A cinema chain wants a robot for its lobbies that drives up to visitors, shows film times and checks tickets. It is a self-driving information kiosk without arms: a portrait touchscreen, a place to lay a ticket for reading, and a moving head with two eyes that turns to the person it serves. Staff are few on busy evenings, and visitors walk past fixed kiosks.

It works indoors on carpet and tile, among children, pushchairs and spilt drinks. People will lean on it, and small fingers will explore the neck. It must not run off a step. Staff need a latching emergency stop, and a way to push the robot aside. They switch it, charge it and change its main fuse without tools.

It carries the chain's standard 24-inch open-frame monitor (328 x 562 x 42 mm, VESA 100) with its 316 x 548 x 4 mm touch glass.

The price is in the middle range; a clean look matters more than the last saving. The maker is a small robot builder with two fitters. The volume does not pay for hardened moulds.

| Target | Value |
|---|---|
| Yearly volume | 60 |
| Narrowest doorway | 750 mm clear |
| Height | at most 1,800 mm |
| Mass | at most 90 kg |
| Speed on the level | at least 0.7 m/s |
| Ramp | 1:12 |
| Stop from full speed, level floor | within 400 mm |
| Running time | 8 h at a mean 80 W |
| Middle of the screen | 900 to 1,100 mm high |
| Ticket place | 900 to 1,200 mm high |
| Head | turns 50° and nods 10° each way, or more |
| Press on the screen | 50 N |
| Load on the ticket place | 100 N downward |
| Push 1,300 mm up, any direction | 20% of its weight without falling |

# The design

**1. Footprint against toppling**

A 750 mm doorway, with 50 mm a side for steering error, leaves 650 mm. I make the base round, so that it can turn on the spot: 610 mm over the cover and 638 mm over the bumper. I budget 65 kg, but a first sum of the pieces, without cables, gives about 74 kg, so I size for 75 kg (736 N). Battery, drives and a 6.35 mm steel base plate lie low.

Four casters stand 243 mm from the centre, near the rim. A 50 N press on the leaning screen pushes back with 47 N, at most 1.25 m up: 59 N m. The front casters carry about 250 N, so lifting them takes 250 x 0.322 = 80 N m. They stay down.

Steel skids 14.5 mm over the floor catch a larger lean. Sideways they reach about 276 mm out. At a 7° lean the mass centre, estimated at 406 mm high, has moved 50 mm out. That leaves 226/1,300 = 17% of the weight, short of the 20% asked. Pushed towards a corner, it rocks over one caster, 225 mm out if that trails inward, and the skids touch too late to help: 225/1,300 = 17% at most. A wider base would lose the doorway margin, and ballast would cost mass. But people will lean on this robot, so before release casters and skids must move out by about 35 mm all the same, to hold a 20% push in every direction: 0.2 x 1,300 = 260 mm of reach, with the shift from leaning taken off. That makes the base about 710 mm over the bumper and leaves 20 mm a side in the doorway instead of 50, so steering through it must be tested. The skirt has to be worked out anew for it: its hip would sink from 259 to about 220 mm, below the lidar's slot, and the floor sensors have to move out with the casters.

**2. Keeping the drive wheels on the floor**

Two 170 mm wheels, 450 mm apart, stand on the centre line. Rigid wheels would fail at the foot of the ramp: with casters 179 mm ahead and behind, the base there rises 179/12/2 = 7.5 mm and the wheels hang. So each wheel slides 9 mm down and 15 mm up.

A swinging arm is simpler. With a 100 mm arm pivoted at axle height, though, a 69 N braking force at the tyre would change the wheel's load by 69 x 85/100 = 59 N, half of what it bears. I use two vertical 16 mm rods with linear ball bushes instead. Two springs of 30 N and about 55 N of own weight give 115 N a wheel.

- Grip at a friction of 0.6: 0.6 x 230 = 138 N. At the ramp's foot the wheels drop 7.5 mm and each spring eases to 11 N, which leaves 0.6 x 2 x 77 = 92 N.
- Ramp: 736/12 + 15 N of rolling drag = 76 N, or 3.2 N m a wheel. The gearmotors give 7.5 N m.
- Speed: 90 rpm x 0.534 m = 0.8 m/s.

The axle runs in two 6004 bearings in a milled block, so the gearbox carries no wheel load.

**3. Seeing a step or a person in time**

The tyres limit braking to 138/75 = 1.8 m/s². From 0.8 m/s that takes 174 mm, plus 80 mm for a 0.1 s reaction. Floor sensors look out and down, and meet the floor 350 mm or more before the casters. On a dry level floor it so stops about 100 mm short of a step. With a friction under 0.39, as a spilt drink may cause, it would run over: grip on wet tile must be measured before release, and speed and sensor reach set by it. Down the ramp the stop from 0.8 m/s would grow to about 390 mm, more than the floor sensors see ahead, so the controller holds the robot to 0.6 m/s there: 176 mm of braking at 1.02 m/s² and 60 mm of reaction make about 240 mm. Lidar, a depth camera and eight sonars slow it first; the 14 mm bumper is good only for a creep.

**4. Screen and ticket within reach**

The screen's middle is 999 mm high and leans 20°. From 500 mm away, a seated visitor with eyes at 1,200 mm looks down 22°, nearly square to it. A standing one looks down about 50°. More lean would suit them better, but it pushes the lower corners out towards the bumper's circle.

The ticket tray could not go on the shoulder (about 1,310 mm) or under the screen (below 690 mm). It goes on the left flank at 1,043 mm, under a hood with scanner and light. Two solid bars behind the recess tie hood and tray to the screws.

**5. A frame that works without its skin**

Load-bearing shells would have to come apart for every repair. Instead, eight 160 mm posts carry two aluminium decks. Two 40 x 40 mm profiles, 900 mm long, rise to the top plate. Display, computers and neck hang on these, and stay in place when the shells come off. A 150 N push at 1,300 mm puts 70 N m on each pillar's foot. Its one M8 screw, 20 mm from the edge, would see 70/0.02 = 3,500 N; a steel gusset spreads the load over screws 120 mm apart. Datum pins set the heights of display, shell bars and panels.

**6. A neck that fingers and drinks cannot enter**

A 50 N push at the tilt axis puts about 50 x 150/26 = 290 N on the upper pan bearing. The spindle therefore has two 6806 bearings of its own. A 0.8 N m gearmotor on a 3:1 belt gives about 2.2 N m after losses. Swinging the 1.2 kg head needs about 0.1 N m, plus wiper and cable drag.

For the nod, 50 N on an ear puts 50 x 184/56 = 165 N on the tilt bearing. A servo's horn should not carry that, so a 6804 and an idler bearing do. Even 30 mm out of balance, the head asks 0.35 N m of the servo's 1.5.

An arc inside the head closes the throat. A soft rubber boot, with nothing hard close behind its front, faces the chin. A raised lip and a wiper keep spills out of the shoulder, and a sloping shield roofs the power and charge boards. None of this is proved yet: a child's finger probe at every nod, and a drink poured on the shoulder, must show it.

**7. Power and stopping**

The battery holds 25.6 x 30 = 768 Wh. The latching stop button's two channels each open one of two relays in series, which feed all drives. The wheel brakes close without power; a key opens them for pushing, though the force this takes through the 30:1 gearboxes has yet to be measured. Isolator, main fuse, charge socket, power button and key sit in an open pocket at the back and need no tools. The charge board runs hot at its full 8 A and needs a temperature check. The robot docks by itself, with nobody watching, so a thermal switch on the board opens at 90 °C and cuts the charge current. The brake release is fed from the battery's side of it, and still works.

Most power leads run up beside the left pillar and most signal leads beside the right, with grommets in the decks. The head's leads twist inside the spindle's 20 mm bore.

**8. Making sixty a year**

- Front and rear shells: vacuum-formed ABS on one-sided tools, then routed. They need draft and open backs.
- Base covers, upper hatch and screen border: laser-cut ABS or acrylic, bent hot, so each curves one way only.
- Head shells, ticket housing and grilles: sintered PA12, painted. Bosses and undercuts need no tool.
- Frame plates and brackets: laser-cut and bent, with threads and fits finished in jigs.
- Blocks, yoke and shafts: milled or turned.
- Neck boot: EPDM from a simple two-part mould.
- Bought: gearmotors, wheels, casters, bearings, battery, computers, sensors and monitor.

**9. Assembly**

1. Fit skids, rods, drive units and casters to the base plate.
2. Add posts, lower deck, battery tray and strap.
3. Screw motor driver, converters, circuit boards and pillars to the upper deck, and set it on its posts.
4. Hang the display on its pins; fit service panel, computer panel, shield and harness.
5. Fit the neck on its top plate, then the shoulder cover.
6. Put on the wheels and slide in the battery from behind.
7. Close base covers, front shell, rear shell and hatches.
8. Build the head on the yoke; test the stop circuit with the wheels raised.

For service, each half of the base cover comes off after five screws, with the robot on its wheels. With both halves off, one side lifted and its end screw out, a wheel slides off its axle.

**10. Check against the brief**

| Target | Verdict |
|---|---|
| 60 a year | met for tooling: no hardened moulds; not shown for the two fitters, whose hours per robot must be worked out |
| Doorway 750 mm | to be tested: 638 mm now, but about 710 mm with the wider base, which leaves 20 mm a side |
| Height 1,800 mm | met: about 1,620 mm over the aerials at full nod |
| Mass 90 kg | met on estimate: about 75 kg, over my own budget of 65 kg; to be summed again with the wider base, and weighed |
| 0.7 m/s | met: 0.8 m/s |
| Ramp 1:12 | met on paper: 76 N needed, 138 N grip on the slope and 92 N at its foot; to be tested with the wider base, whose casters make the wheels drop further there, and on carpet, which drags more |
| Stop in 400 mm | met on estimate when dry: 250 mm; to be tested, also on wet tile, where a friction under 0.33 would miss |
| 8 h at 80 W | met on paper with a new battery: it docks at 10% charge, after 0.9 x 768/80 = 8.6 h, with 77 Wh left for finding the dock; docking at 20%, after 7.7 h, would just miss. The battery lasts 9.6 h to empty. The 8 h take 8 x 80/0.9 = 711 Wh, so a worn one that has lost over 7% misses: it needs a larger pack, or the buyer's word on when to replace it |
| Screen height | met: 999 mm |
| Ticket height | met: 1,043 mm |
| Head | met: 60° and 15° each way |
| 50 N on the screen | met on estimate: no caster lifts |
| 100 N on the tray | to be tested: the 3 mm flank may flex |
| Push of 20% | missed: 17% at most, sideways or towards a corner |
| Middle price | not costed: parts and hours must be priced before release |

The model doesn't have the wider base yet: it still has the 638 mm one.

design.py (build123d, millimetres) builds the pieces and their assembly, and ends with product, the parts list, where each made piece names the folder of its shop programs. Its other words: bodies: what moves as one, the first standing still; joins: how the copies of a body hold; joints: a tree, each at 0 in the pose drawn; stops: copies that meet at the end of a range; couples: gears, screws, belts and cables; rolls: how it runs on the floor; springs: their two ends; cables: drawn only; order: each copy with the way it comes from, and how far; show: about six seconds of the product at work; along: threaded on before the wire is fixed; bends: pressed aside as the other moves; yearly: how many are made in a year; spec: the ratings, loads, sizes and flows of such a product; drives: what moves each axis; tolerances: datums, sizes and fits that matter, by piece. Part 1 of 5:

FILE: design.py
"""Cinema guide kiosk robot. It faces -x; its left flank is -y; the seam between the shells stands over the wheel axle."""

import functools
import math

from build123d import *


def sin(degrees):
    return math.sin(math.radians(degrees))


def cos(degrees):
    return math.cos(math.radians(degrees))


def tan(degrees):
    return math.tan(math.radians(degrees))


# ---------------------------------------------------------------- stock and standards
THICK, PLATE, SHEET, THIN = 6.35, 4.76, 3.04, 1.9
BEND_R = {THICK: 9, PLATE: 5, SHEET: 3.2, THIN: 2}
CLEAR = {2.5: 2.9, 3: 3.4, 4: 4.5, 5: 5.5, 6: 6.6, 8: 9, 12: 13}
PITCH = {2.5: 0.45, 3: 0.5, 4: 0.7, 5: 0.8, 6: 1, 8: 1.25, 12: 1.75, 22: 1.5, 30: 1.5}
INSERT_L = {3: 5, 4: 6}
SENSOR_THREAD, SMA_THREAD = (5, 0.5), (6.35, 0.706)  # M5 x 0.5 of an inductive sensor; 1/4-36 UNS of RP-SMA
PANEL_HOLE = 22.3  # IEC 60947-5-1 D22
LEAD_IN = 0.5
GRIP_FIT = 0.02  # bearing seats N7, keyseats P9
PIN_FIT = 0.03  # pressed dowels and bushes
SIDES = (-1, 1)  # left, right

# ---------------------------------------------------------------- body skin
WALL = 3
BODY_R, FLANK, FLANK_DRAFT = 189, 190, 1.7
WAIST_Z, FLARE_R = 585, 490
BASE_R, HIP_R, SHELL_Z = 305, 25, 200  # the bumper sweeps a wider circle than the screen's corners and passes a gap of 650
SEAM = 1
SEAM_FOAM = 1.5
LEAN, SLOPE = 20, 4.5
FACE_X, FACE_Z, FACE_LOW = -148, 999, -330
SHOULDER_Z, BROW_R, CHIN_R, EDGE_R, CREASE_R = 1308, 35, 30, 7, 6
FASCIA_T, FASCIA_TOP, FASCIA_LOW = 4, 187.5, 181
GLUE_LINE = (-0.5, 0, 0.1)  # the bed of adhesive under the fascia
LIT = (299, 531)
GLASS = (316, 548)
GLASS_R, GLASS_GAP, GASKET_T = 3, 2, 2.5
DISPLAY, DISPLAY_RIM = (328, 562, 42), 28
TOUCH_AT, TAIL_WAY = (-70, -230), (30, 13, 1.5)  # the touch controller; the channel for the glass's flat tail
SCREEN_WINDOW, WINDOW_R = (332, 568), 8
VESA = 100  # VESA MIS-D
STATUS_AT, STATUS = (95, 291), (96, 10)
STATUS_WAY_D = 4
PRESENCE_AT, PRESENCE_D = (0, -301), 14
GRILLE_AT, GRILLE = (-135, 793), (182, 64)
GRILLE_PITCH, GRILLE_HOLE, GRILLE_SUNK = 10.5, 2.5, 1.5
SPEAKER, SPEAKER_HOLES, SPEAKER_Y = (150, 60, 32), (90, 78), 144
SPEAKER_BRACKET, SPEAKER_FEET, SPEAKER_WAY_D = (32, 102, 100), (20, 70), 50  # foot, leg, width; from the leg, apart
DEPTH_Z, DEPTH_WINDOW, DEPTH_X = 372, (130, 40), -218
LIDAR_X, LIDAR_SLOT_Z, LIDAR_SLOT = -235, 244, (400, 22)
LIDAR_PANE_T, LIDAR_PANE_HALF, LIDAR_PANE_ZS = 1.5, 43.5, (229, 259)  # thickness, half angle, foot and top
HATCH_HALF, HATCH_T, HATCH_R, HATCH_SCREW = 42, 3, 15, 38  # half angle, thickness, corner, angle of its screws
UPPER_HATCH, LOWER_HATCH = (740, 1095), (500, 685)
HATCH_LAP, HATCH_OPEN, HATCH_NUT_D = 20, 206, 6
VENT_W, VENT_PITCH, VENT_COUNT = 5, 3.5, 13  # width, degrees apart, count
UPPER_VENTS, LOWER_VENTS = (990, 1060), (524, 566)
POCKET, POCKET_R = (128, 80), 12
STOP_Z = 1135
SHOULDER_POSTS, SHOULDER_POST_D, SHOULDER_PAD_D = [(24, -62), (24, 62)], 16, 36

# ---------------------------------------------------------------- code reader on the left flank
READER_AT, READER = (-4, 1129), (334, 90)
READER_BACK, READER_PROUD, READER_EDGE, RECESS_BLEND, RECESS_RIM = 12, 82, 8, 4, 1.5
HOOD_Y, TRAY_Y = 43, -86
SKIN, TICKET_SENSOR_D = 2.5, 6
READER_BOSSES = [(-38, -103), (-11, -60), (-37, -19), (-20, 34), (-14, 62)]
READER_BEAM = [(22, -170), (44, -170), (44, 70), (34, 70), (34, 13), (22, 13)]  # across and along, from the hood's floor
READER_CABLE, READER_WAY_D, READER_PLATE, READER_PLATE_SCREWS = (-17, -30), 16, 2, [(66, 66), (55, 152)]
LIGHT_AT, LIGHT_RISE = (HOOD_Y * tan(LEAN), 46), 14
LIGHT_BOARD, LIGHT_HOLES, READER_PANE, PANE_T = (64, 52), (54, 42), (44, 34), 1.5

# ---------------------------------------------------------------- head and neck
NECK_X, NECK_D, NECK_GAP = 71, 82, 2.5
NECK_LIP, NECK_WIPER = (97, 2), (81.2, 100, 1)
PAN_POSE, PAN, PAN_STOP = 15, 60, 65
TILT, TILT_STOP, TILT_AHEAD = 15, 17, 5
HEAD_R, HEAD_HALF, HEAD_FACE, HEAD_END = 77, 82, -65, 140
VISOR, VISOR_T = (244, 80), 2
EYE, EYE_Y = (72, 48), 50
BROW, BROW_CORNER, BROW_EDGE, BROW_SLOT, BROW_SLOT_Z = (110, 75), 12, 3, (66, 16), 58
CHIN, CHIN_CORNER, CHIN_EDGE, CHIN_CAMERA_D, CHIN_CAMERA_Z = (54, -73), 18, 2.5, 21, -56
CHIN_GAP, CHIN_CAMERA_L, CHIN_WAY_D, CHIN_WAY_UP = 1, 7, 8, 6.5
POD_D, POD_T, RING_D, RING_T, RING_BORE, RING_SCREW_R = 98, 10, 92, 5, 48, 37
RING_EDGE, RING_MOUTH, RING_SINK = 1.5, 2, 6.72
POD_SCREW_R, POD_SPIGOT, EAR_SPEAKER_D = 38, 46, 52
AERIAL_X, AERIAL_Y, AERIAL_TOP, AERIAL_D = 53, 100, 190, 13
AERIAL_SEAT, AERIAL_WALL, AERIAL_BOSS = 58, 3, (16, 17)
SMA_AF, SMA_NUT, SMA_L, SMA_MATED, SMA_BODY = 8, 2, 11, 5, 11  # RP-SMA bulkhead jack
AERIAL_FOOT = SMA_L - AERIAL_WALL - SMA_MATED
CARRIER_X, CARRIER, CARRIER_HOLES, EYE_HOLES = -54, (216, 72), (202, 30), (60, 44)
FRAME_HALF, FRAME_H, FRAME_END, FRAME_SCREWS = 27, 32, 20, (11, 20)  # the screws end between the eye displays
HEAD_BOARD_Y, HEAD_BOARD, HEAD_BOARD_HOLES = 64, (58, 66), (50, 58)
THROAT_X, THROAT_W = (-33.5, 42), 57
SHROUD_R, SHROUD_W, SHROUD_ARCS, SHROUD_RAIL, SHROUD_SLOT = HEAD_R - SKIN - 1, THROAT_W - 1.4, (-38, 53), 8, 5  # degrees from straight down
MIC_AT, MIC_PITCH, MIC_EARS = (14, 62), 24, 100
YOKE_T, YOKE_HALF, YOKE_FOOT, YOKE_H, YOKE_FLOOR = 30, 24, (28, 12), 98, -58
YOKE_SCREWS, YOKE_TAP, YOKE_DOWEL_Y, YOKE_DOWEL_HOLE, YOKE_TOP = (16, 44), 10, 22, (4.1, 10), 10
YOKE_NOTCH, YOKE_NOTCH_Z, YOKE_PLAY = (14, 4), -75, 0.75
SERVO_HALF, SERVO_HOLES, HORN_SCREW_R = 17, [(x, z) for x in (-10, 10) for z in (-19, -31)], 7
PIN_D, PIN_L, STOP_PIN_D, STOP_PIN_X, IDLER_D = 4, 12, 5, 10, 16
IDLER_SEAT = IDLER_D - 0.01  # K7
TILT_BEARING, TILT_RING, TILT_LIP, HORN_D = (20, 32, 7), 23.8, 28.5, 23  # 6804
TILT_BRACKET, TILT_SCREWS, TILT_DOWELS, TILT_DOWEL_IN = (42, 56, 10), [(x, -42) for x in (-8, 8)], (-24, -50), 5.5  # width, foot under the axis, thickness
TRUNNION_D, TRUNNION_L, CHEEK_TOP, SERVO_ACCESS_D = TILT_BEARING[0] + 0.01, 12, -13, 5.5  # k6
STOP_PIN_Z = -(FRAME_H / 2 + STOP_PIN_D / 2 + STOP_PIN_X * sin(TILT_STOP)) / cos(TILT_STOP)
SLEEVE_FOOT, SLEEVE_WEB, SLEEVE_SCREWS = 35, 4, [(-25.5, 0), (24, -14), (24, 14)]
SLEEVE_FRONT, SLEEVE_LEAD = (-29, 53), (1.5, 4)  # where the hard sleeve ends behind the chin; the cone that enters the wiper
BOOT_Z, BOOT_T, BOOT_GLUE = 51, 2, 0.05

PAN_BEARING = (30, 42, 7)  # 6806
PAN_SPAN, PAN_RING, PAN_COLLAR = 33, 33.5, 9
HOUSING_D, HOUSING_H, HOUSING_FLANGE, HOUSING_SCREW_R, HOUSING_LIP = 52, 36, (76, 6), 32, 39
SPINDLE_END, SPINDLE_TOP, SPINDLE_FLANGE, SPINDLE_BORE, SPINDLE_THREAD = -35, 55, (70, 6), 20, 10
PAN_KEY = (4, 12, 2.5)  # width, length, depth in the spindle
PAN_KEYWAY = (PAN_KEY[0], 36, PAN_KEY[2], SPINDLE_END + 12)
VANE_R, VANE_FINGER, BUFFER_R, BUFFER_D, BUFFER_CORE, BUFFER_L = 22, (52, 12), 46, 12, 8, 10
BUFFER_ANGLE = PAN_STOP + math.degrees(math.asin((VANE_FINGER[1] + BUFFER_D) / 2 / BUFFER_R))
PULLEY_D, PINION_D, PULLEY_W, BELT_W, BELT_SPAN = 56.5, 18.3, 14, 9, 69.4  # HTD 3M, 60 and 20 teeth
PULLEY_Z = -PAN_COLLAR - SHEET - PULLEY_W
PAN_MOTOR_Z, PAN_MOTOR_SCREW_R, PAN_BRACKET_HALF, PAN_BRACKET_SCREW = -32, 15.5, 26, 41

# ---------------------------------------------------------------- frame
BASE_Z, BASE_PLATE_R = 26.5, BASE_R - 7
SKID = (38, 20, 12)  # 14.5 over the floor: clear of a 1:12 ramp, and down at a lean of 6 to 8 degrees
POST_L, POST_AF, POST_TAP = 160, 19, 20
POSTS = [(x, y) for x in (-78, 78) for y in (-100, 100)]
PILLAR, PILLAR_L, PILLAR_X, PILLAR_Y = 40, 900, 30, 100
PILLAR_SLOT, PILLAR_LIP, PILLAR_FLOOR, PILLAR_CORE = 8.2, 4.3, 7.7, 6.8  # 40 x 40 profile, slot 8
BASE_TOP = BASE_Z + THICK
LOWER_Z = BASE_TOP + POST_L
LOWER_TOP = LOWER_Z + PLATE
UPPER_Z = LOWER_TOP + POST_L
UPPER_TOP = UPPER_Z + PLATE
TOP_Z = UPPER_TOP + PILLAR_L
NECK_Z = TOP_Z + PLATE
LOWER_R, UPPER_R, TOP_R = BASE_R - 12, 232, 178
COVER_ZS, COVER_HALF = (24, SHELL_Z - SEAM), 89.9
FOOT_BRACKETS, HUNG_BRACKETS = (-68, 0, 68), (-78, 78)  # degrees from the middle of each half of the cover
SONAR_Z, SONAR_D, SONAR_L, BUMPER_Z, BUMPER, CONTACT_Z, CONTACT_ANGLE = 160, 18, 14, 70, (30, 14), 120, 8
CONTACT_D, CONTACT_T, CONTACT_L, CONTACT_WASHER = 24, 5, 13, (6.4, 18, 1.6)  # ISO 7093
CONTACT_NUT_H, DOCK_EYE_D = 3, 14
FLOOR_ANGLES, FLOOR_DIP = (146, 180, 214, -34, 34), 25
FLOOR_SENSOR, FLOOR_SENSOR_HOLES, FLOOR_WINDOW_D = (14, 16, 14), 24, 14
FLOOR_BRACKET, FLOOR_BRACKET_R, FLOOR_BRACKET_HOLES, FLOOR_DROP = (27, 44, 36), 293, (20, 20), 30  # foot, leg, width
BRACKET_W, BRACKET_FOOT, BRACKET_H, BRACKET_HOLES = 20, 36, 28, (17, 29)
SKIRT_BRACKETS, TOP_BRACKETS = (-62, -22, 22, 62), (-22, 22)
GUSSET, GUSSET_FOOT, GUSSET_SCREWS, GUSSET_SLOTS = (150, 130), 32, (60, 21), (45, 110)
BAR_ZS, BAR, BLOCK_Y = (665, 1225), (369, 24), 177.5
DISPLAY_BRACKET_W, DISPLAY_BRACKET_ZS, DISPLAY_PIN_Z = 150, (880, 985), 930
DATUM_PIN, DATUM_SLOT = (5, 32), (8, 5.2)  # through each pillar's core: they set the heights of display, bars and panels
PANEL_Z, PANEL, PANEL_SHELF, PANEL_SLOTS, PANEL_PIN = 720, (240, 430), 100, (45, 375), 410
FAN, FAN_H, FAN_HOLES, FAN_AT, GUARD_T = 80, 25, 71.5, (57, 43), 1.6
SERVICE_Z, SERVICE, SERVICE_DEPTH, SERVICE_SLOT, SERVICE_PITCH, SERVICE_ROW = 615, (150, 100), 110, 32, 42, 18
BATTERY, STRAP_W, STRAP_SCREWS, TRAY_LIP = (260, 170, 142), 50, (28, 208), 12
PAD_T, PAD_SQUEEZED, PAD_DROP = 3, 2, 100
STRAP_H = BATTERY[2] + PAD_SQUEEZED
BATTERY_STOP, BATTERY_STOP_SCREWS = (26, 110, 24), (16, 80)  # foot, width, height; from the battery, apart
WAY_D, TOP_WAY_D, GROMMET_WALL, HOLDER_ZS = 48, 20, 2, (530, 700, 890, 1090)
POWER_BOARD_X, POWER_BOARD, POWER_BOARD_HOLES = 140, (110, 170), [(x, y) for x in (-50, 50) for y in (-80, 0, 80)]
CHARGE_BOARD_X, CHARGE_BOARD, CHARGE_BOARD_HOLES = 50, (60, 120), (50, 110)
THERMAL_SWITCH, THERMAL_SWITCH_AT = (8, 16, 4), (0, 27)  # on the charge board, clear of its plugs
POWER_PLUGS = {"battery": (20, -76), "drives": (20, 76), "12 V": (-38, -34), "5 V": (-23, -34), "head": (6, 56), "stop": (-35, 76), "push": (-20, 76), "watchdog": (-6, 76), "charge": (-45, 64),
               "button": (19, -43), "halt": (19, -33)}
CHARGE_PLUGS = {"dock": (-4, -53), "charger": (-4, 53), "battery": (0, 0), "push": (22, -6), "sense": (-22, 0)}
HEAD_PLUGS = {"supply": (3, -27), "bus": (14, -27), "servo": (-9, -27), "left eye": (-10, 27), "right eye": (10, 27)}
LIGHT_PLUGS = {"supply": (8, -19), "sensor": (-8, -19)}
PCB_T, SPACER_L, EAR_T = 1.6, 10, 3
SOCKET_H, SOCKET_PITCH, HUB_X = 2, (18, 14), 185
# Boxed units: length, width, height, and the pitch of their screws along the length and across
DRIVER, CONVERTER, SMALL_UNIT = (120, 80, 32, 132, 60), (70, 64, 30, 82, 44), (56, 40, 18, 68, 0)
INTERACTION_PC, NAVIGATION_PC = (180, 180, 48, 200, 130), (104, 104, 42, 116, 70)
HUB, FUSE_BLOCK, PACK_FUSE = (124, 44, 34, 136, 0), (80, 40, 24, 92, 0), (44, 22, 22, 56, 0)
PACK_FUSE_AT, BATTERY_SOCKET_Z = (202, 106), 60
SHIELD_Z, SHIELD_SLOPE, SHIELD_HALF = 491, 30, 110
SHIELD_TAB, SHIELD_TONGUE, SHIELD_REAR = (24, 32, 21), (45, 77, 12), (146, 171, 84)  # width, height, screw; length, half width, relief; corner, end, half width there

# ---------------------------------------------------------------- running gear
WHEEL_R, WHEEL_W, TRACK, RIM_R, HUB_L = 85, 40, 450, 70, 34
WHEEL_BEARING, WHEEL_SPACER, SPACER_D = (20, 42, 12), 4, 26  # 6004
BLOCK, BLOCK_IN, WING = 64, 137, (164, 32)
BLOCK_OUT = BLOCK_IN + BLOCK
BEARINGS_IN, HUB_IN = BLOCK_OUT - 2 * WHEEL_BEARING[2] - WHEEL_SPACER, BLOCK_OUT + WHEEL_SPACER
END_PLAY = 0.3  # the outer rings slide in their seat, and the retainer never closes on them
BEARING_SEAT, SEAT_LIP, PILOT_DEPTH = BLOCK_OUT - BEARINGS_IN + END_PLAY, 36, 3.5
DROOP, BUMP = 9, 15  # each wheel slides straight down and up, so that neither driving nor braking changes its load
ROD_D, ROD_L, ROD_X, ROD_Y, ROD_TAP, ROD_WAY = 16, 144, 60, 180, 20, 16.5
ROD_SPIGOT, ROD_FIT, ROD_LEAD, ROD_WASHER = (12, 5), 0.02, (0.8, 3), (8.4, 21, 4)  # the spigot stands in a reamed hole, on a shoulder turned with it; DIN 7349
TIE_W = 24
BUSH_D, BUSH_L, BUSH_FLANGE, BUSH_SCREW_R, BUSH_SINK, BUSH_TAP = 28, 70, (37, 6), 19, 4.1, 12  # LMK16LUU
BUSH_BORES = (BUSH_D, BUSH_D + 0.4)  # the second bush floats, and is screwed down when the block stands on its rods
SPRING_WIRE, SPRING_D, SPRING_COILS, SPRING_FREE = 2.6, 30, 9, 66  # 2.5 N/mm and 30 N, two a side: with its own weight each wheel bears 115 N, and the casters keep two thirds of the weight
SPRING_Z = WHEEL_R + BLOCK / 2 + BUSH_FLANGE[1]
SPRING_L = BASE_TOP + ROD_L - SPRING_Z
BUMP_D, BUMP_T, CAP_D, CAP_T = 23, 4, 34, 5
ROD_SEAT, CAP_SPIGOT = SPRING_Z - BUSH_L - DROOP - BUMP_T - BASE_TOP, SPRING_L - BUMP - BUMP_T
MOTOR_D, MOTOR_FLANGE, MOTOR_PILOT, MOTOR_SCREW_R, MOTOR_SHAFT = 60, 14, 50, 35, 14  # 60 square flange, PCD 70
GEARBOX_L, MOTOR_REACH = 120, 180  # from the flange to the gearbox's back; from the axle to the encoder's cap
MOTOR_Y = BLOCK_IN - GEARBOX_L + MOTOR_D / 2
PILOT_RECESS = MOTOR_PILOT + 0.5  # the gearbox centres on its shaft, in the axle
AXLE_D = WHEEL_BEARING[0] + 0.01  # k6
AXLE_IN, AXLE_OUT, AXLE_BORE_L, AXLE_TAP = BLOCK_IN + 5, HUB_IN + HUB_L - 0.5, 24, 20
MOTOR_KEY, WHEEL_KEY = (5, 16, 3, AXLE_IN + 11), (6, 25, 3.5, HUB_IN + HUB_L / 2)  # DIN 6885: width, length, depth in the shaft, middle
KEYWAY_TO, KEYWAY_L, RELIEF_D = MOTOR_SHAFT / 2 + 2.3, 20.5, 6  # the keyway ends in a cross hole, which takes the chips
CASTERS = [(x, y) for x in (-179, 179) for y in (-165, 165)]  # as far out as they can swivel inside the cover
CASTER_H, CASTER_R, CASTER_TRAIL, CASTER_STEM, CASTER_OPEN = 100, 37.5, 18, (12, 25), 118
BRIDGE_W, BRIDGE_HALF, BRIDGE_END, BRIDGE_SCREWS = 64, 61, 101, (36, 178)


# ---------------------------------------------------------------- frames of reference
def facing(at, way, x=None):
    """A place at a point, its z axis along way."""
    return Plane(at, x_dir=x, z_dir=way).location


def radial(angle, r, z, dip=0):
    """A place on a round wall, its z axis outward and its y axis up."""
    return Rot(0, 0, angle) * facing((r, 0, z), (cos(dip), 0, -sin(dip)), (0, 1, 0))


def grid(dx, dy, z=0):
    return [Pos(x, y, z) for x in sorted({-dx / 2, dx / 2}) for y in sorted({-dy / 2, dy / 2})]


def ring(r, count, z=0, start=0):
    return [Pos(r * cos(start + k * 360 / count), r * sin(start + k * 360 / count), z) for k in range(count)]


def on(frames, places):
    return [frame * place for frame in frames for place in places]


def chord(r, width):
    """How far from the axis a flat of this width lies inside a round wall."""
    return math.sqrt(r ** 2 - (width / 2) ** 2)


def flare(z, out=0):
    """Radius and outward tilt of the skirt at a height between hip and waist, out from its skin."""
    angle = math.degrees(math.asin(max(WAIST_Z - z, 0) / FLARE_R))
    return BODY_R + FLARE_R - (FLARE_R - out) * cos(angle), z + out * sin(angle), -angle


def halves(angles):
    """Bearings on the front half and then on the rear half, from the middle of each."""
    return [middle + a for middle in (180, 0) for a in angles]


def sockets(unit, way, columns, rows=1):
    """Rows of sockets on the face of a boxed unit that looks along way."""
    length, width, height = unit[:3]
    face = facing((way[0] * length / 2, way[1] * width / 2, (way[2] + 1) * height / 2), way, (0, 1, 0) if way[0] else (1, 0, 0))
    return [face * Pos((c - (columns - 1) / 2) * SOCKET_PITCH[0], (r - (rows - 1) / 2) * SOCKET_PITCH[1]) for r in range(rows) for c in range(columns)]


FLIP = Rot(180, 0, 0)
UP, DOWN = (Align.CENTER, Align.CENTER, Align.MIN), (Align.CENTER, Align.CENTER, Align.MAX)
FACE = Plane((FACE_X, 0, FACE_Z), x_dir=(0, -1, 0), z_dir=(-cos(LEAN), 0, sin(LEAN)))
SHOULDER = Plane((0, 0, SHOULDER_Z), x_dir=(0, -1, 0), z_dir=(-sin(SLOPE), 0, cos(SLOPE)))
SCREEN = FACE.location
LID = Pos(0, 0, GLUE_LINE[2]) * SHOULDER.location
DISPLAY_BACK = SCREEN * Pos(0, 0, -DISPLAY[2])
COLLAR = LID * Pos(0, NECK_X / cos(SLOPE))
NECK = Pos(NECK_X, 0, NECK_Z)
TURNED = NECK * Rot(0, 0, PAN_POSE)
HEAD = TURNED * Pos(-TILT_AHEAD, 0, SPINDLE_TOP + YOKE_H)
PAN_MOTOR = NECK * Pos(BELT_SPAN, 0, PAN_MOTOR_Z)
DRIVES = [facing((0, 0, WHEEL_R), (0, s, 0), (1, 0, 0)) for s in SIDES]
CARRIAGES = [facing((0, 0, WHEEL_R), (0, s, 0), (-s, 0, 0)) for s in SIDES]
RODS = [Pos(x, s * ROD_Y, BASE_TOP) for s in SIDES for x in (-ROD_X, ROD_X)]
CASTER_SEATS = [Pos(x, y) * Rot(0, 0, math.degrees(math.atan2(y, x))) for x, y in CASTERS]
BRIDGES = on(CASTER_SEATS, [Pos(0, 0, BASE_TOP)])
GUSSETS = [Pos(PILLAR_X, s * (PILLAR_Y + PILLAR / 2), UPPER_TOP) * Rot(0, 0, 90 - 90 * s) for s in SIDES]
BARS = [facing((PILLAR_X - PILLAR / 2, 0, z), (-1, 0, 0), (0, -1, 0)) for z in BAR_ZS]
PANEL_FRAME = Pos(PILLAR_X + PILLAR / 2, 0, PANEL_Z)
SERVICE_FRAME = facing((PILLAR_X + PILLAR / 2, 0, SERVICE_Z), (1, 0, 0), (0, 1, 0))
SHIELD_FRAME = Pos(PILLAR_X + PILLAR / 2, 0, SHIELD_Z)
SHIELD_ROOF = Plane(Pos(SHEET / 2, 0) * Rot(0, SHIELD_SLOPE, 0))


def flank(side, x, z, out=0):
    """A place on a flank of the front shell, its z axis outward."""
    at = (x, side * (FLANK + x * tan(FLANK_DRAFT)), z)
    return facing(at, (-sin(FLANK_DRAFT), side * cos(FLANK_DRAFT), 0), (cos(FLANK_DRAFT), side * sin(FLANK_DRAFT), 0)) * Pos(0, 0, out)


def bracket_at(angle, r, z):
    return Rot(0, 0, angle) * Pos(chord(r - WALL, BRACKET_W), 0, z)


def hatch_screws(span, out):
    low, high = span[0] + HATCH_LAP, span[1] - HATCH_LAP
    return [radial(s * HATCH_SCREW, *flare(z, out)) for z in (low, high) for s in SIDES]


def unit_screws(unit, z=EAR_T):
    return grid(unit[3], unit[4], z)


# ---------------------------------------------------------------- hole patterns, each shared by the pieces that it joins
GRILLES = [flank(s, *GRILLE_AT, -WALL) * Rot(0, 0, s * (LEAN - 90)) for s in SIDES]
BEHIND_GRILLE = FACE.to_local_coords(Vector(GRILLE_AT[0], 0, GRILLE_AT[1]))
SPEAKER_BRACKETS = [facing((-s * SPEAKER_Y, round(BEHIND_GRILLE.Y), -DISPLAY_RIM), (0, 0, -1), (-s, 0, 0)) for s in SIDES]
SPEAKER_SEAT = facing((0, 0, round(-BEHIND_GRILLE.Z) - DISPLAY_RIM), (1, 0, 0), (0, 1, 0))
SPEAKER_BRACKET_HOLES = [Pos(-SPEAKER_FEET[0], s * SPEAKER_FEET[1] / 2) for s in SIDES]
TOUCH_SEAT = Pos(*TOUCH_AT, -DISPLAY_RIM) * FLIP
DISPLAY_TAPS = [(on([Pos(0, 0, -DISPLAY[2]) * FLIP], grid(VESA, VESA)) + on(SPEAKER_BRACKETS, SPEAKER_BRACKET_HOLES), 4, 10), (on([TOUCH_SEAT], unit_screws(SMALL_UNIT, 0)), 3, 6)]
LOW_BRACKETS = [bracket_at(a, BASE_R, LOWER_TOP) for a in halves(SKIRT_BRACKETS)]
HIGH_BRACKETS = [bracket_at(a, BODY_R, NECK_Z) for a in TOP_BRACKETS]
DECK_BRACKETS = [bracket_at(a, BASE_R, LOWER_Z) * FLIP for a in halves(HUNG_BRACKETS)]
BASE_BRACKETS = [bracket_at(a, BASE_R, BASE_TOP) for a in halves(FOOT_BRACKETS)]
BRACKET_SCREWS = [Pos(-x, 0, PLATE) for x in BRACKET_HOLES]
SKID_SEAT = Pos(-sum(BRACKET_HOLES) / 2, 0, -THICK)
FRONT_SCREWS = [radial(180 + a, BASE_R, LOWER_TOP + BRACKET_HOLES[0]) for a in SKIRT_BRACKETS]
REAR_SCREWS = [radial(a, r, z + BRACKET_HOLES[0]) for angles, r, z in ((SKIRT_BRACKETS, BASE_R, LOWER_TOP), (TOP_BRACKETS, BODY_R, NECK_Z)) for a in angles]
READER_FRAME = flank(-1, *READER_AT)
READER_SEATS, READER_PLATE_SEATS = ([Pos(x, y, READER_PLATE) * FLIP for x, y in spots] for spots in (READER_BOSSES, READER_PLATE_SCREWS))
READER_SCREWS, READER_WAY = [READER_FRAME * Pos(x, y) for x, y in READER_BOSSES], READER_FRAME * Pos(*READER_CABLE)
STOP_SEAT = radial(0, BODY_R, STOP_Z)
SONARS = [radial(a, BASE_R, SONAR_Z) for a in halves((-67.5, -22.5, 22.5, 67.5))]
CONTACTS, DOCK_EYE = [radial(s * CONTACT_ANGLE, BASE_R, CONTACT_Z) for s in SIDES], radial(0, BASE_R, CONTACT_Z)
BUMPER_WAYS = [radial(a, BASE_R, BUMPER_Z) for a in halves([0])]
COVER_SCREWS = [radial(middle + a, BASE_R, z) for middle in halves([0]) for angles, z in ((FOOT_BRACKETS, BASE_TOP + BRACKET_HOLES[0]), (HUNG_BRACKETS, LOWER_Z - BRACKET_HOLES[0])) for a in angles]
FLOOR_BRACKETS = [Rot(0, 0, a) * Pos(FLOOR_BRACKET_R, 0, LOWER_Z) for a in FLOOR_ANGLES]
FLOOR_FEET = [Pos(-FLOOR_BRACKET_HOLES[0], s * FLOOR_BRACKET_HOLES[1] / 2, PLATE) for s in SIDES]
FLOOR_SEAT = Pos(0, 0, -SHEET / 2) * Rot(0, 90 + FLOOR_DIP, 0) * Pos(FLOOR_DROP, 0, SHEET / 2)
FLOOR_SEATS = on(FLOOR_BRACKETS, [FLOOR_SEAT])
FLOOR_WINDOWS = [radial(a, BASE_R, LOWER_Z + FLOOR_SEAT.position.Z - (BASE_R - WALL / 2 - FLOOR_BRACKET_R - FLOOR_SEAT.position.X) * tan(FLOOR_DIP)) for a in FLOOR_ANGLES]
BUSH_SEATS = [facing((x, BLOCK / 2, ROD_Y), (0, 1, 0), (1, 0, 0)) for x in (-ROD_X, ROD_X)]
BUSH_SCREWS = ring(BUSH_SCREW_R, 4, start=45)
FLANGE_SCREWS = ring(MOTOR_SCREW_R, 4, start=45)
GUSSET_FEET = [Pos(s * GUSSET_SCREWS[0], GUSSET_SCREWS[1], SHEET) for s in SIDES]
GUSSET_WEBS = [facing((0, SHEET, z), (0, 1, 0), (0, 0, 1)) for z in GUSSET_SLOTS]
BAR_SLOTS = [Pos(s * PILLAR_Y, 0, SHEET) * Rot(0, 0, 90) for s in SIDES]
PANEL_SCREWS = [facing((SHEET, s * PILLAR_Y, z), (1, 0, 0), (0, 0, 1)) for z in PANEL_SLOTS for s in SIDES]
SERVICE_SCREWS = [place * Rot(0, 0, 90) for place in grid(2 * PILLAR_Y, 2 * SERVICE_SLOT, SHEET)]
SERVICE_SEATS = [Pos(k * SERVICE_PITCH, row * SERVICE_ROW, SERVICE_DEPTH) for k, row in ((-0.5, -1), (0, 1), (0.5, -1), (-1, 1), (1, 1))]
SHIELD_SCREWS = [facing((SHEET, s * PILLAR_Y, SHIELD_TAB[2]), (1, 0, 0), (0, 0, 1)) for s in SIDES]
DISPLAY_SLOTS = [facing((PILLAR_X, s * (PILLAR_Y - PILLAR / 2 - SHEET), z), (0, -s, 0), (0, 0, 1)) for s in SIDES for z in DISPLAY_BRACKET_ZS]
PILLAR_PINS = ([facing((-PILLAR / 2, 0, z - (BAR[1] + DATUM_PIN[0]) / 2 - UPPER_TOP), (-1, 0, 0)) for z in BAR_ZS]
               + [facing((PILLAR / 2, 0, z - UPPER_TOP), (1, 0, 0)) for z in (SERVICE_Z, PANEL_Z + PANEL_PIN)])
DISPLAY_PINS = [facing((0, -s * PILLAR / 2, DISPLAY_PIN_Z - UPPER_TOP), (0, -s, 0)) for s in SIDES]
FANS = [Pos(FAN_AT[0], s * FAN_AT[1], SHEET) for s in SIDES]
LIDAR_SEAT, LIDAR_HOLES = Pos(LIDAR_X, 0, LOWER_TOP), 40
DEPTH_SEAT, DEPTH_HOLES = Pos(DEPTH_X + 13, 0, UPPER_TOP), 45
HUB_SEATS = [Rot(0, 0, a) * Pos(HUB_X, 0, LOWER_Z) * Rot(0, 0, 90) * FLIP for a in halves([0])]
BATTERY_STOP_SEAT = Pos(BATTERY[0] / 2, 0, LOWER_TOP)
BATTERY_STOP_HOLES = [Pos(BATTERY_STOP_SCREWS[0], s * BATTERY_STOP_SCREWS[1] / 2, THIN) for s in SIDES]
PACK_FUSE_SEATS = [Pos(PACK_FUSE_AT[0], s * PACK_FUSE_AT[1], LOWER_TOP) for s in SIDES]
DRIVER_SEAT = Pos(-135, 0, UPPER_TOP) * Rot(0, 0, 90)
CONVERTER_SEATS = [Pos(-32, s * 48, UPPER_TOP) for s in SIDES]
IMU_SEAT = Pos(0, 190, UPPER_TOP)
POWER_SEAT, CHARGE_SEAT = Pos(POWER_BOARD_X, 0, UPPER_TOP), Pos(CHARGE_BOARD_X, 0, UPPER_TOP)
INTERACTION_SEAT, NAVIGATION_SEAT, HEAD_SUPPLY_SEAT = (facing((SHEET, y, z), (1, 0, 0), (0, 1, 0)) for y, z in ((0, 255), (PILLAR_Y - NAVIGATION_PC[3] / 2, 104), (0, 390)))
AMPLIFIER_SEAT, EAR_AMPLIFIER_SEAT, FUSE_SEAT = (facing((SHEET, y, z), (1, 0, 0), (0, 0, 1)) for y, z in ((-52, 105), (69, 389), (-PILLAR_Y, 105)))  # the outer screws of these units end over the pillars' slots
PANEL_UNITS = [(INTERACTION_SEAT, INTERACTION_PC), (NAVIGATION_SEAT, NAVIGATION_PC), (AMPLIFIER_SEAT, SMALL_UNIT), (FUSE_SEAT, FUSE_BLOCK), (HEAD_SUPPLY_SEAT, CONVERTER), (EAR_AMPLIFIER_SEAT, SMALL_UNIT)]
PC_SOCKETS, DRIVER_SOCKETS = ([place for s in SIDES for place in sockets(unit, (s, 0, 0), count)] for unit, count in ((INTERACTION_PC, 9), (DRIVER, 4)))
NAVIGATION_SOCKETS, HUB_SOCKETS = sockets(NAVIGATION_PC, (1, 0, 0), 4, 3), sockets(HUB, (0, 1, 0), 5, 2)
AMPLIFIER_SOCKETS, EAR_AMPLIFIER_SOCKETS, FUSE_SOCKETS = sockets(SMALL_UNIT, (0, 0, 1), 2, 2), sockets(SMALL_UNIT, (0, 0, 1), 3), sockets(FUSE_BLOCK, (0, 0, 1), 4, 2)
TOUCH_SOCKETS, PACK_FUSE_SOCKETS = [place for s in SIDES for place in sockets(SMALL_UNIT, (0, s, 0), 1)], sockets(PACK_FUSE, (0, 0, 1), 2)
CONVERTER_SOCKETS, IMU_SOCKETS = sockets(CONVERTER, (0, 0, 1), 2, 2), sockets(SMALL_UNIT, (0, 0, 1), 2)
MOTOR_SOCKET = facing((-MOTOR_REACH, 0, MOTOR_Y), (-1, 0, 0), (0, 0, 1))
*BATTERY_SOCKETS, GAUGE_SOCKET = [facing((BATTERY[0] / 2, y, BATTERY_SOCKET_Z), (1, 0, 0), (0, 1, 0)) for y in (-50, 50, 0)]
LIDAR_SOCKETS = [facing((0, s * 25, 14), (0, s, 0), (1, 0, 0)) for s in SIDES]
WAYS, TOP_WAY = [(x, y) for x in (-105, 140) for y in (-135, 135)], (85, 105)
BUFFERS = [Rot(0, 0, 180 + s * BUFFER_ANGLE) * Pos(BUFFER_R, 0, -PLATE) for s in SIDES]
HOME_SEAT = NECK * Pos(-BUFFER_R, 0)
PAN_BRACKET_SCREWS = grid(20, 2 * PAN_BRACKET_SCREW)
LIGHT_FLOOR = facing((LIGHT_AT[0], HOOD_Y, LIGHT_AT[1]), (0, -1, 0), (1, 0, 0))
LIGHT_POSTS = facing(LIGHT_FLOOR.position, (-sin(LEAN), -cos(LEAN), 0), (cos(LEAN), -sin(LEAN), 0)) * Pos(0, 0, -LIGHT_RISE)  # the scanner looks along the housing, at the tray's middle
LIGHT_SEAT = LIGHT_POSTS * Pos(0, 0, -SPACER_L - PCB_T)
SCANNER_HOLES, SCANNER_WINDOW = 30, (20, 12)
CARRIER_FRAME = facing((CARRIER_X, 0, 0), (1, 0, 0), (0, 1, 0))
EYE_SEATS = [Pos(s * EYE_Y, 0, 0) for s in SIDES]
HEAD_BOARD_SEAT = Pos(HEAD_BOARD_Y, 0, SHEET)
BROW_SEAT, BROW_EARS = facing((HEAD_FACE + 10, 0, BROW_SLOT_Z), (1, 0, 0), (0, 1, 0)), 82
MIC_SEAT = facing((MIC_AT[0], 0, MIC_AT[1]), (-1, 0, 0), (0, -1, 0))
EARS = [facing((0, s * HEAD_END, 0), (0, s, 0), (-s, 0, 0)) for s in SIDES]
POD_SCREWS, RING_SCREWS = ring(POD_SCREW_R, 2), ring(RING_SCREW_R, 3, start=90)
AERIAL_SEATS = [Pos(AERIAL_X, s * AERIAL_Y, AERIAL_SEAT) for s in SIDES]
CHIN_SEAT = facing((HEAD_FACE, 0, CHIN_CAMERA_Z), (-1, 0, 0), (0, -1, 0))
YOKE_UNDER = Pos(0, 0, -YOKE_H) * FLIP
HORN_FACE = facing((0, -YOKE_HALF, 0), (0, -1, 0), (1, 0, 0))
TILT_TAPS, TILT_PINS = [Pos(*at) for at in TILT_SCREWS], [Pos(0, z) for z in TILT_DOWELS]
IDLER_FACE = facing((0, YOKE_HALF, 0), (0, 1, 0), (1, 0, 0))
SERVO_SCREWS = [facing((x, -YOKE_HALF, z), (0, -1, 0)) for x, z in SERVO_HOLES]
STOP_PINS = [facing((s * STOP_PIN_X, YOKE_HALF, STOP_PIN_Z), (0, 1, 0)) for s in SIDES]


# ---------------------------------------------------------------- features
def holes(places, d, depth=None):
    """Holes from each place down its z axis; without a depth, through the piece."""
    with Locations(*places):
        if depth:
            Cylinder(d / 2, depth, align=DOWN, mode=Mode.SUBTRACT)
        else:
            Hole(d / 2)


def wall_holes(places, d):
    """Holes through a curved wall."""
    holes(on(places, [Pos(0, 0, 5)]), d, 14)


def bosses(places, d, depth):
    with Locations(*places):
        Cylinder(d / 2, depth, align=DOWN)


def insert_holes(places, size):
    holes(places, size + 1, INSERT_L[size] + 2)


def flat(places):
    """The places as points of a plate's sketch."""
    return [(p.position.X, p.position.Y) for p in places]


def plate_holes(places, d):
    """Holes through a plate that lies in the xy plane, under or over each place."""
    holes([Pos(x, y) for x, y in flat(places)], d)


def turned(*points):
    """Revolves an outline of (radius, z) about the z axis."""
    with BuildSketch(Plane.XZ) as outline:
        Polygon(*points, align=None)
    revolve(outline.sketch.moved(Location()), Axis.Z)


def bent(plane, points, t, width):
    """A strip of sheet, bent along the middle line through points, and width wide about the plane."""
    with BuildSketch(plane) as strip:
        with BuildLine():
            FilletPolyline(*points, radius=BEND_R[t] + t / 2)
        trace(line_width=t)
    extrude(strip.sketch, width / 2, both=True)


def keyseat(key, r):
    """The seat of a parallel key on the +x side of a shaft of radius r."""
    with BuildSketch(Plane.YZ.offset(r - key[2])) as seat:
        with Locations((0, key[3])):
            SlotOverall(key[1], key[0], rotation=90)
    extrude(seat.sketch, 2 * key[0], mode=Mode.SUBTRACT)


# ================================================================ shells and covers
@functools.cache
def skirt_form(inset):
    """The round body, inset from its skin: a straight back, the flare and the hip."""
    turn = math.degrees(math.acos(1 - (BASE_R - BODY_R) / (FLARE_R + HIP_R)))
    hip_z = WAIST_Z - (FLARE_R + HIP_R) * sin(turn)
    blend = (BODY_R + FLARE_R - (FLARE_R + inset) * cos(turn), WAIST_Z - (FLARE_R + inset) * sin(turn))
    top, low = SHOULDER_Z + 40, SHELL_Z - 20
    with BuildPart() as form:
        with BuildSketch(Plane.XZ):
            with BuildLine():
                Polyline((BASE_R - inset, hip_z), (BASE_R - inset, low), (0, low), (0, top), (BODY_R - inset, top), (BODY_R - inset, WAIST_Z))
                RadiusArc((BODY_R - inset, WAIST_Z), blend, -(FLARE_R + inset))
                RadiusArc(blend, (BASE_R - inset, hip_z), HIP_R - inset)
            make_face()
        revolve(axis=Axis.Z)
    return form.part


@functools.cache
def front_form(inset):
    """The front of the body, inset from its skin: the screen's housing on the skirt."""
    half, back = FLANK - EDGE_R / cos(FLANK_DRAFT), 40
    chin = Plane(FACE.from_local_coords((0, FACE_LOW + EDGE_R, 0)), z_dir=FACE.y_dir)
    with BuildPart() as form:
        with BuildSketch(Plane.XY.offset(SHELL_Z)):
            Polygon(*[(x, s * (half + x * tan(FLANK_DRAFT))) for x, s in ((-400, -1), (back, -1), (back, 1), (-400, 1))], align=None)
        extrude(amount=SHOULDER_Z)
        split(bisect_by=FACE.offset(-EDGE_R), keep=Keep.BOTTOM)
        split(bisect_by=SHOULDER.offset(-EDGE_R), keep=Keep.BOTTOM)
        split(bisect_by=chin)
        fillet(form.edges().filter_by(Axis.Y).sort_by(Axis.Z)[-2], BROW_R - EDGE_R)
        fillet([e for e in form.faces().filter_by(chin)[0].edges() if abs(e.center().Y) > half / 2], CHIN_R - EDGE_R)
        offset(amount=EDGE_R - inset)
        add(skirt_form(inset).split(Plane.XY.offset(FACE_Z - 200), Keep.BOTTOM))
        split(bisect_by=Plane.YZ.offset(2), keep=Keep.BOTTOM)
        waist = form.faces().filter_by(GeomType.CYLINDER).filter_by(lambda f: abs((f.radius or 0) - BODY_R + inset) < 0.1)[0]
        fillet([e for e in waist.edges() if e.center().Z > WAIST_Z + 1 and e.center().X < 0], CREASE_R + inset)
    return form.part


def make_front_shell():
    with BuildPart() as shell:
        add(front_form(0))
        add(front_form(WALL), mode=Mode.SUBTRACT)
        split(bisect_by=Plane.YZ.offset(-SEAM / 2), keep=Keep.BOTTOM)
        split(bisect_by=Plane.XY.offset(SHELL_Z))
        with BuildSketch(FACE.offset(1)):
            RectangleRounded(*SCREEN_WINDOW, WINDOW_R)
        extrude(amount=-WALL - 2, mode=Mode.SUBTRACT)
        with BuildSketch(*[Plane(g).offset(-1) for g in GRILLES]):
            SlotOverall(*GRILLE)
        extrude(amount=WALL + 2, mode=Mode.SUBTRACT)
        with BuildSketch(Plane.YZ.offset(-BASE_R - 1)):
            with Locations((0, DEPTH_Z)):
                SlotOverall(*DEPTH_WINDOW)
            with Locations((0, LIDAR_SLOT_Z)):
                SlotOverall(*LIDAR_SLOT)
        extrude(amount=120, mode=Mode.SUBTRACT)
        wall_holes(FRONT_SCREWS + READER_SCREWS, CLEAR[4])
        wall_holes([READER_WAY], READER_WAY_D)
        wall_holes([SCREEN * Pos(*STATUS_AT)], STATUS_WAY_D)
        wall_holes([SCREEN * Pos(*PRESENCE_AT)], PRESENCE_D)
    return shell.part


def hatch_opening(span):
    """Height of the middle, and size, of the opening under a hatch."""
    return sum(span) / 2, (HATCH_OPEN, span[1] - span[0] - 2 * HATCH_LAP)


def make_rear_shell():
    with BuildPart() as shell:
        add(skirt_form(0))
        add(skirt_form(WALL), mode=Mode.SUBTRACT)
        split(bisect_by=Plane.YZ.offset(SEAM / 2))
        split(bisect_by=Plane.XY.offset(SHELL_Z))
        split(bisect_by=SHOULDER, keep=Keep.BOTTOM)
        with BuildSketch(Plane.YZ.offset(100)):
            for z, size in map(hatch_opening, (UPPER_HATCH, LOWER_HATCH)):
                with Locations((0, z)):
                    RectangleRounded(*size, HATCH_R)
        extrude(amount=120, mode=Mode.SUBTRACT)
        wall_holes(REAR_SCREWS, CLEAR[4])
        wall_holes(hatch_screws(UPPER_HATCH, 0) + hatch_screws(LOWER_HATCH, 0), HATCH_NUT_D)
        wall_holes([STOP_SEAT], PANEL_HOLE)
    return shell.part


def hoop(r, t, zs, half, middle):
    """A strip of sheet, rolled about the z axis with r inside, half degrees to each side of a bearing."""
    with BuildSketch(Plane.XZ.rotated((0, 0, middle - half))) as section:
        with Locations((r, zs[0])):
            Rectangle(t, zs[1] - zs[0], align=Align.MIN)
    revolve(section.sketch, Axis.Z, 2 * half)


def cover_holes(middle):
    """Place and size of each hole in one half of the base cover."""
    kinds = ((SONARS, SONAR_D), (FLOOR_WINDOWS, FLOOR_WINDOW_D), (COVER_SCREWS, CLEAR[4]), (CONTACTS + BUMPER_WAYS, CLEAR[6]), ([DOCK_EYE], DOCK_EYE_D))
    return [(place, d) for places, d in kinds for place in places if place.position.X * cos(middle) > 0]


def base_cover(middle):
    """Each half comes off sideways after five screws, with the robot on its wheels."""
    with BuildPart() as cover:
        hoop(BASE_R - WALL, WALL, COVER_ZS, COVER_HALF, middle)
        for place, d in cover_holes(middle):
            wall_holes([place], d)
    return cover.part


def make_front_cover():
    return base_cover(180)


def make_rear_cover():
    return base_cover(0)


def make_lidar_window():
    """Black acrylic that passes infrared, bonded behind the slot."""
    with BuildPart() as window:
        hoop(BASE_R - WALL - LIDAR_PANE_T, LIDAR_PANE_T, LIDAR_PANE_ZS, LIDAR_PANE_HALF, 180)
    return window.part


def make_fascia():
    """Gloss black border of the screen, bent over into the shoulder."""
    turn = 90 - LEAN - SLOPE
    to_corner = (SHOULDER.origin - FACE.origin).dot(SHOULDER.z_dir) / FACE.y_dir.dot(SHOULDER.z_dir)
    face_end = to_corner - BROW_R * tan(turn / 2)
    shoulder_start = SHOULDER.to_local_coords(FACE.from_local_coords((0, to_corner, 0))).Y + BROW_R * tan(turn / 2)
    with BuildPart() as fascia:
        with BuildSketch(FACE) as border:
            Polygon((-FASCIA_LOW, FACE_LOW + 1), (FASCIA_LOW, FACE_LOW + 1), (FASCIA_TOP, face_end), (-FASCIA_TOP, face_end), align=None)
            fillet(border.vertices().group_by(Axis.Y)[0], CHIN_R)
            RectangleRounded(GLASS[0] + 2 * GLASS_GAP, GLASS[1] + 2 * GLASS_GAP, GLASS_R + GLASS_GAP, mode=Mode.SUBTRACT)
            with Locations(STATUS_AT):
                SlotOverall(STATUS[0] + 0.6, STATUS[1] + 0.6, mode=Mode.SUBTRACT)
            with Locations(PRESENCE_AT):
                Circle(PRESENCE_D / 2 + 0.5, mode=Mode.SUBTRACT)
        extrude(amount=FASCIA_T)
        with BuildSketch(Plane(FACE.from_local_coords((0, face_end, FASCIA_T / 2)), x_dir=FACE.x_dir, z_dir=FACE.y_dir)):
            Rectangle(2 * FASCIA_TOP, FASCIA_T)
        revolve(axis=Axis(FACE.from_local_coords((0, face_end, -BROW_R)), (0, 1, 0)), revolution_arc=turn)
        with BuildSketch(SHOULDER):
            Rectangle(2 * FASCIA_TOP, -shoulder_start, align=(Align.CENTER, Align.MAX))
        extrude(amount=FASCIA_T)
    return fascia.part


def make_shoulder_cover():
    """It stays on the frame, round the neck, when the shells come off."""
    with BuildPart() as cover:
        with BuildSketch():
            Circle(FASCIA_TOP)
            split(bisect_by=Plane.XZ.offset(-SEAM / 2), keep=Keep.BOTTOM)  # its joint with the fascia, in line with the shells' seam
            with Locations((0, NECK_X / cos(SLOPE))):
                Circle(NECK_D / 2 + NECK_GAP, mode=Mode.SUBTRACT)
        extrude(amount=FASCIA_T)
    return cover.part


def make_neck_lip():
    """Bonded on the shoulder cover: what is spilt there runs round it."""
    return tube(NECK_D + 2 * NECK_GAP, *NECK_LIP)

def make_neck_wiper():
    """Bonded under the shoulder cover; it closes on the sleeve."""
    return tube(*NECK_WIPER)


def make_shoulder_post():
    """Stands on the top plate; its pad is bonded under the shoulder cover."""
    lid = Plane(Pos(-SHOULDER_POSTS[0][0], 0, -NECK_Z) * LID)
    foot, pad = SHOULDER_POST_D / 2, SHOULDER_PAD_D / 2
    with BuildPart() as post:
        turned((0, 0), (foot, 0), (foot, 26), (pad, 38), (pad, 50), (0, 50))
        split(bisect_by=lid, keep=Keep.BOTTOM)
        insert_holes([FLIP], 4)
    return post.part


def vents(span):
    """Middles of a hatch's slots."""
    return [radial((k - VENT_COUNT // 2) * VENT_PITCH, BODY_R, sum(span) / 2) for k in range(VENT_COUNT)]


def hatch(span, slots):
    """A door that lies on the back's skin."""
    with BuildPart() as door:
        with BuildSketch(Plane.XY.offset(span[0])):
            Polygon((0, 0), *[(2 * BODY_R * cos(HATCH_HALF), s * 2 * BODY_R * sin(HATCH_HALF)) for s in SIDES], align=None)
        extrude(amount=span[1] - span[0], dir=(0, 0, 1))
        add(skirt_form(-HATCH_T), mode=Mode.INTERSECT)
        add(skirt_form(0), mode=Mode.SUBTRACT)
        for z, up in zip(span, (1, -1)):
            for s in SIDES:
                with BuildSketch(Plane(radial(s * (HATCH_HALF - math.degrees(HATCH_R / flare(z + up * HATCH_R)[0])), *flare(z + up * HATCH_R)))):
                    with Locations((s * HATCH_R, -up * HATCH_R)):
                        Rectangle(2 * HATCH_R, 2 * HATCH_R)
                    Circle(HATCH_R, mode=Mode.SUBTRACT)
                extrude(amount=10, both=True, mode=Mode.SUBTRACT)
        with BuildSketch(*map(Plane, vents(slots))):
            SlotOverall(slots[1] - slots[0], VENT_W, rotation=90)
        extrude(amount=10, both=True, mode=Mode.SUBTRACT)
        wall_holes(hatch_screws(span, HATCH_T), CLEAR[4])
    return door.part


def make_upper_hatch():
    return hatch(UPPER_HATCH, UPPER_VENTS)


def make_lower_hatch():
    """Its pocket opens on the service panel, so that switches and socket need no tool."""
    mouth = Plane(SERVICE_FRAME).offset(SERVICE_DEPTH + 0.5)
    with BuildPart() as door:
        with BuildSketch(mouth):
            RectangleRounded(POCKET[0] + 2 * SKIN, POCKET[1] + 2 * SKIN, POCKET_R + SKIN)
        extrude(amount=BODY_R)
        add(skirt_form(0), mode=Mode.INTERSECT)
        add(hatch(LOWER_HATCH, LOWER_VENTS))
        with BuildSketch(mouth):
            RectangleRounded(*POCKET, POCKET_R)
        extrude(amount=BODY_R, mode=Mode.SUBTRACT)
    return door.part


def make_speaker_grille():
    """Its flange is bonded behind the flank, on z = 0; its face lies a little under the skin."""
    straight, row = (GRILLE[0] - GRILLE[1]) / 2, GRILLE_PITCH * sin(60)
    spots = [(i * GRILLE_PITCH + j % 2 * GRILLE_PITCH / 2, j * row) for i in range(-9, 10) for j in range(-3, 4)]
    spots = [(x, y) for x, y in spots if math.hypot(max(abs(x) - straight, 0), y) < GRILLE[1] / 2 - 4]
    with BuildPart() as grille:
        with BuildSketch():
            SlotOverall(GRILLE[0] + 24, GRILLE[1] + 24)
        extrude(amount=-SKIN)
        with BuildSketch():
            SlotOverall(GRILLE[0] - 1, GRILLE[1] - 1)
        extrude(amount=WALL - GRILLE_SUNK)
        with BuildSketch(Plane.XY.offset(-SKIN)):
            SlotOverall(GRILLE[0] - 6, GRILLE[1] - 5)
        extrude(amount=SKIN - 0.5, mode=Mode.SUBTRACT)
        holes([Pos(x, y, WALL) for x, y in spots], GRILLE_HOLE, 2 * WALL)
    return grille.part


def make_camera_bezel():
    """A hood from the skirt's window back to the depth camera."""
    with BuildPart() as bezel:
        with BuildSketch(Plane.YZ.offset(DEPTH_X - 1)):
            with Locations((0, DEPTH_Z)):
                SlotOverall(DEPTH_WINDOW[0] - 1, DEPTH_WINDOW[1] - 1)
        extrude(amount=-70)
        add(skirt_form(-SKIN), mode=Mode.INTERSECT)
        add(bezel_rim())
        with BuildSketch(Plane.YZ.offset(DEPTH_X - 1 - SKIN)):
            with Locations((0, DEPTH_Z)):
                SlotOverall(DEPTH_WINDOW[0] - 6, DEPTH_WINDOW[1] - 6)
        extrude(amount=-70, mode=Mode.SUBTRACT)
        with BuildSketch(Plane.YZ.offset(DEPTH_X)):
            with Locations((0, UPPER_TOP + 12.5)):
                SlotOverall(86, 21)
        extrude(amount=-10, mode=Mode.SUBTRACT)
    return bezel.part


def bezel_rim():
    with BuildPart() as rim:
        with BuildSketch(Plane.YZ.offset(DEPTH_X + 20)):
            with Locations((0, DEPTH_Z)):
                SlotOverall(DEPTH_WINDOW[0] + 8, DEPTH_WINDOW[1] + 8)
        extrude(amount=-90)
        add(skirt_form(-SKIN), mode=Mode.INTERSECT)
        add(skirt_form(0), mode=Mode.SUBTRACT)
    return rim.part


def make_shell_block():
    """Bonded to the flank at the seam; its tongue locates the rear shell."""
    wall = FLANK - WALL / cos(FLANK_DRAFT) - BLOCK_Y
    tongue, end = BODY_R - WALL - BLOCK_Y - 0.6, PILLAR_X - PILLAR / 2 - SHEET
    with BuildPart() as block:
        with BuildSketch():
            Polygon((-28, wall - 4), (-12, -7.5), (end, -7.5), (end, tongue - 1), (end - 3, tongue), (-1, tongue), (-1, wall - tan(FLANK_DRAFT)), (-28, wall - 28 * tan(FLANK_DRAFT)), align=None)
        extrude(amount=12, both=True)
        insert_holes([facing((end, 0, 0), (1, 0, 0))], 4)
    return block.part
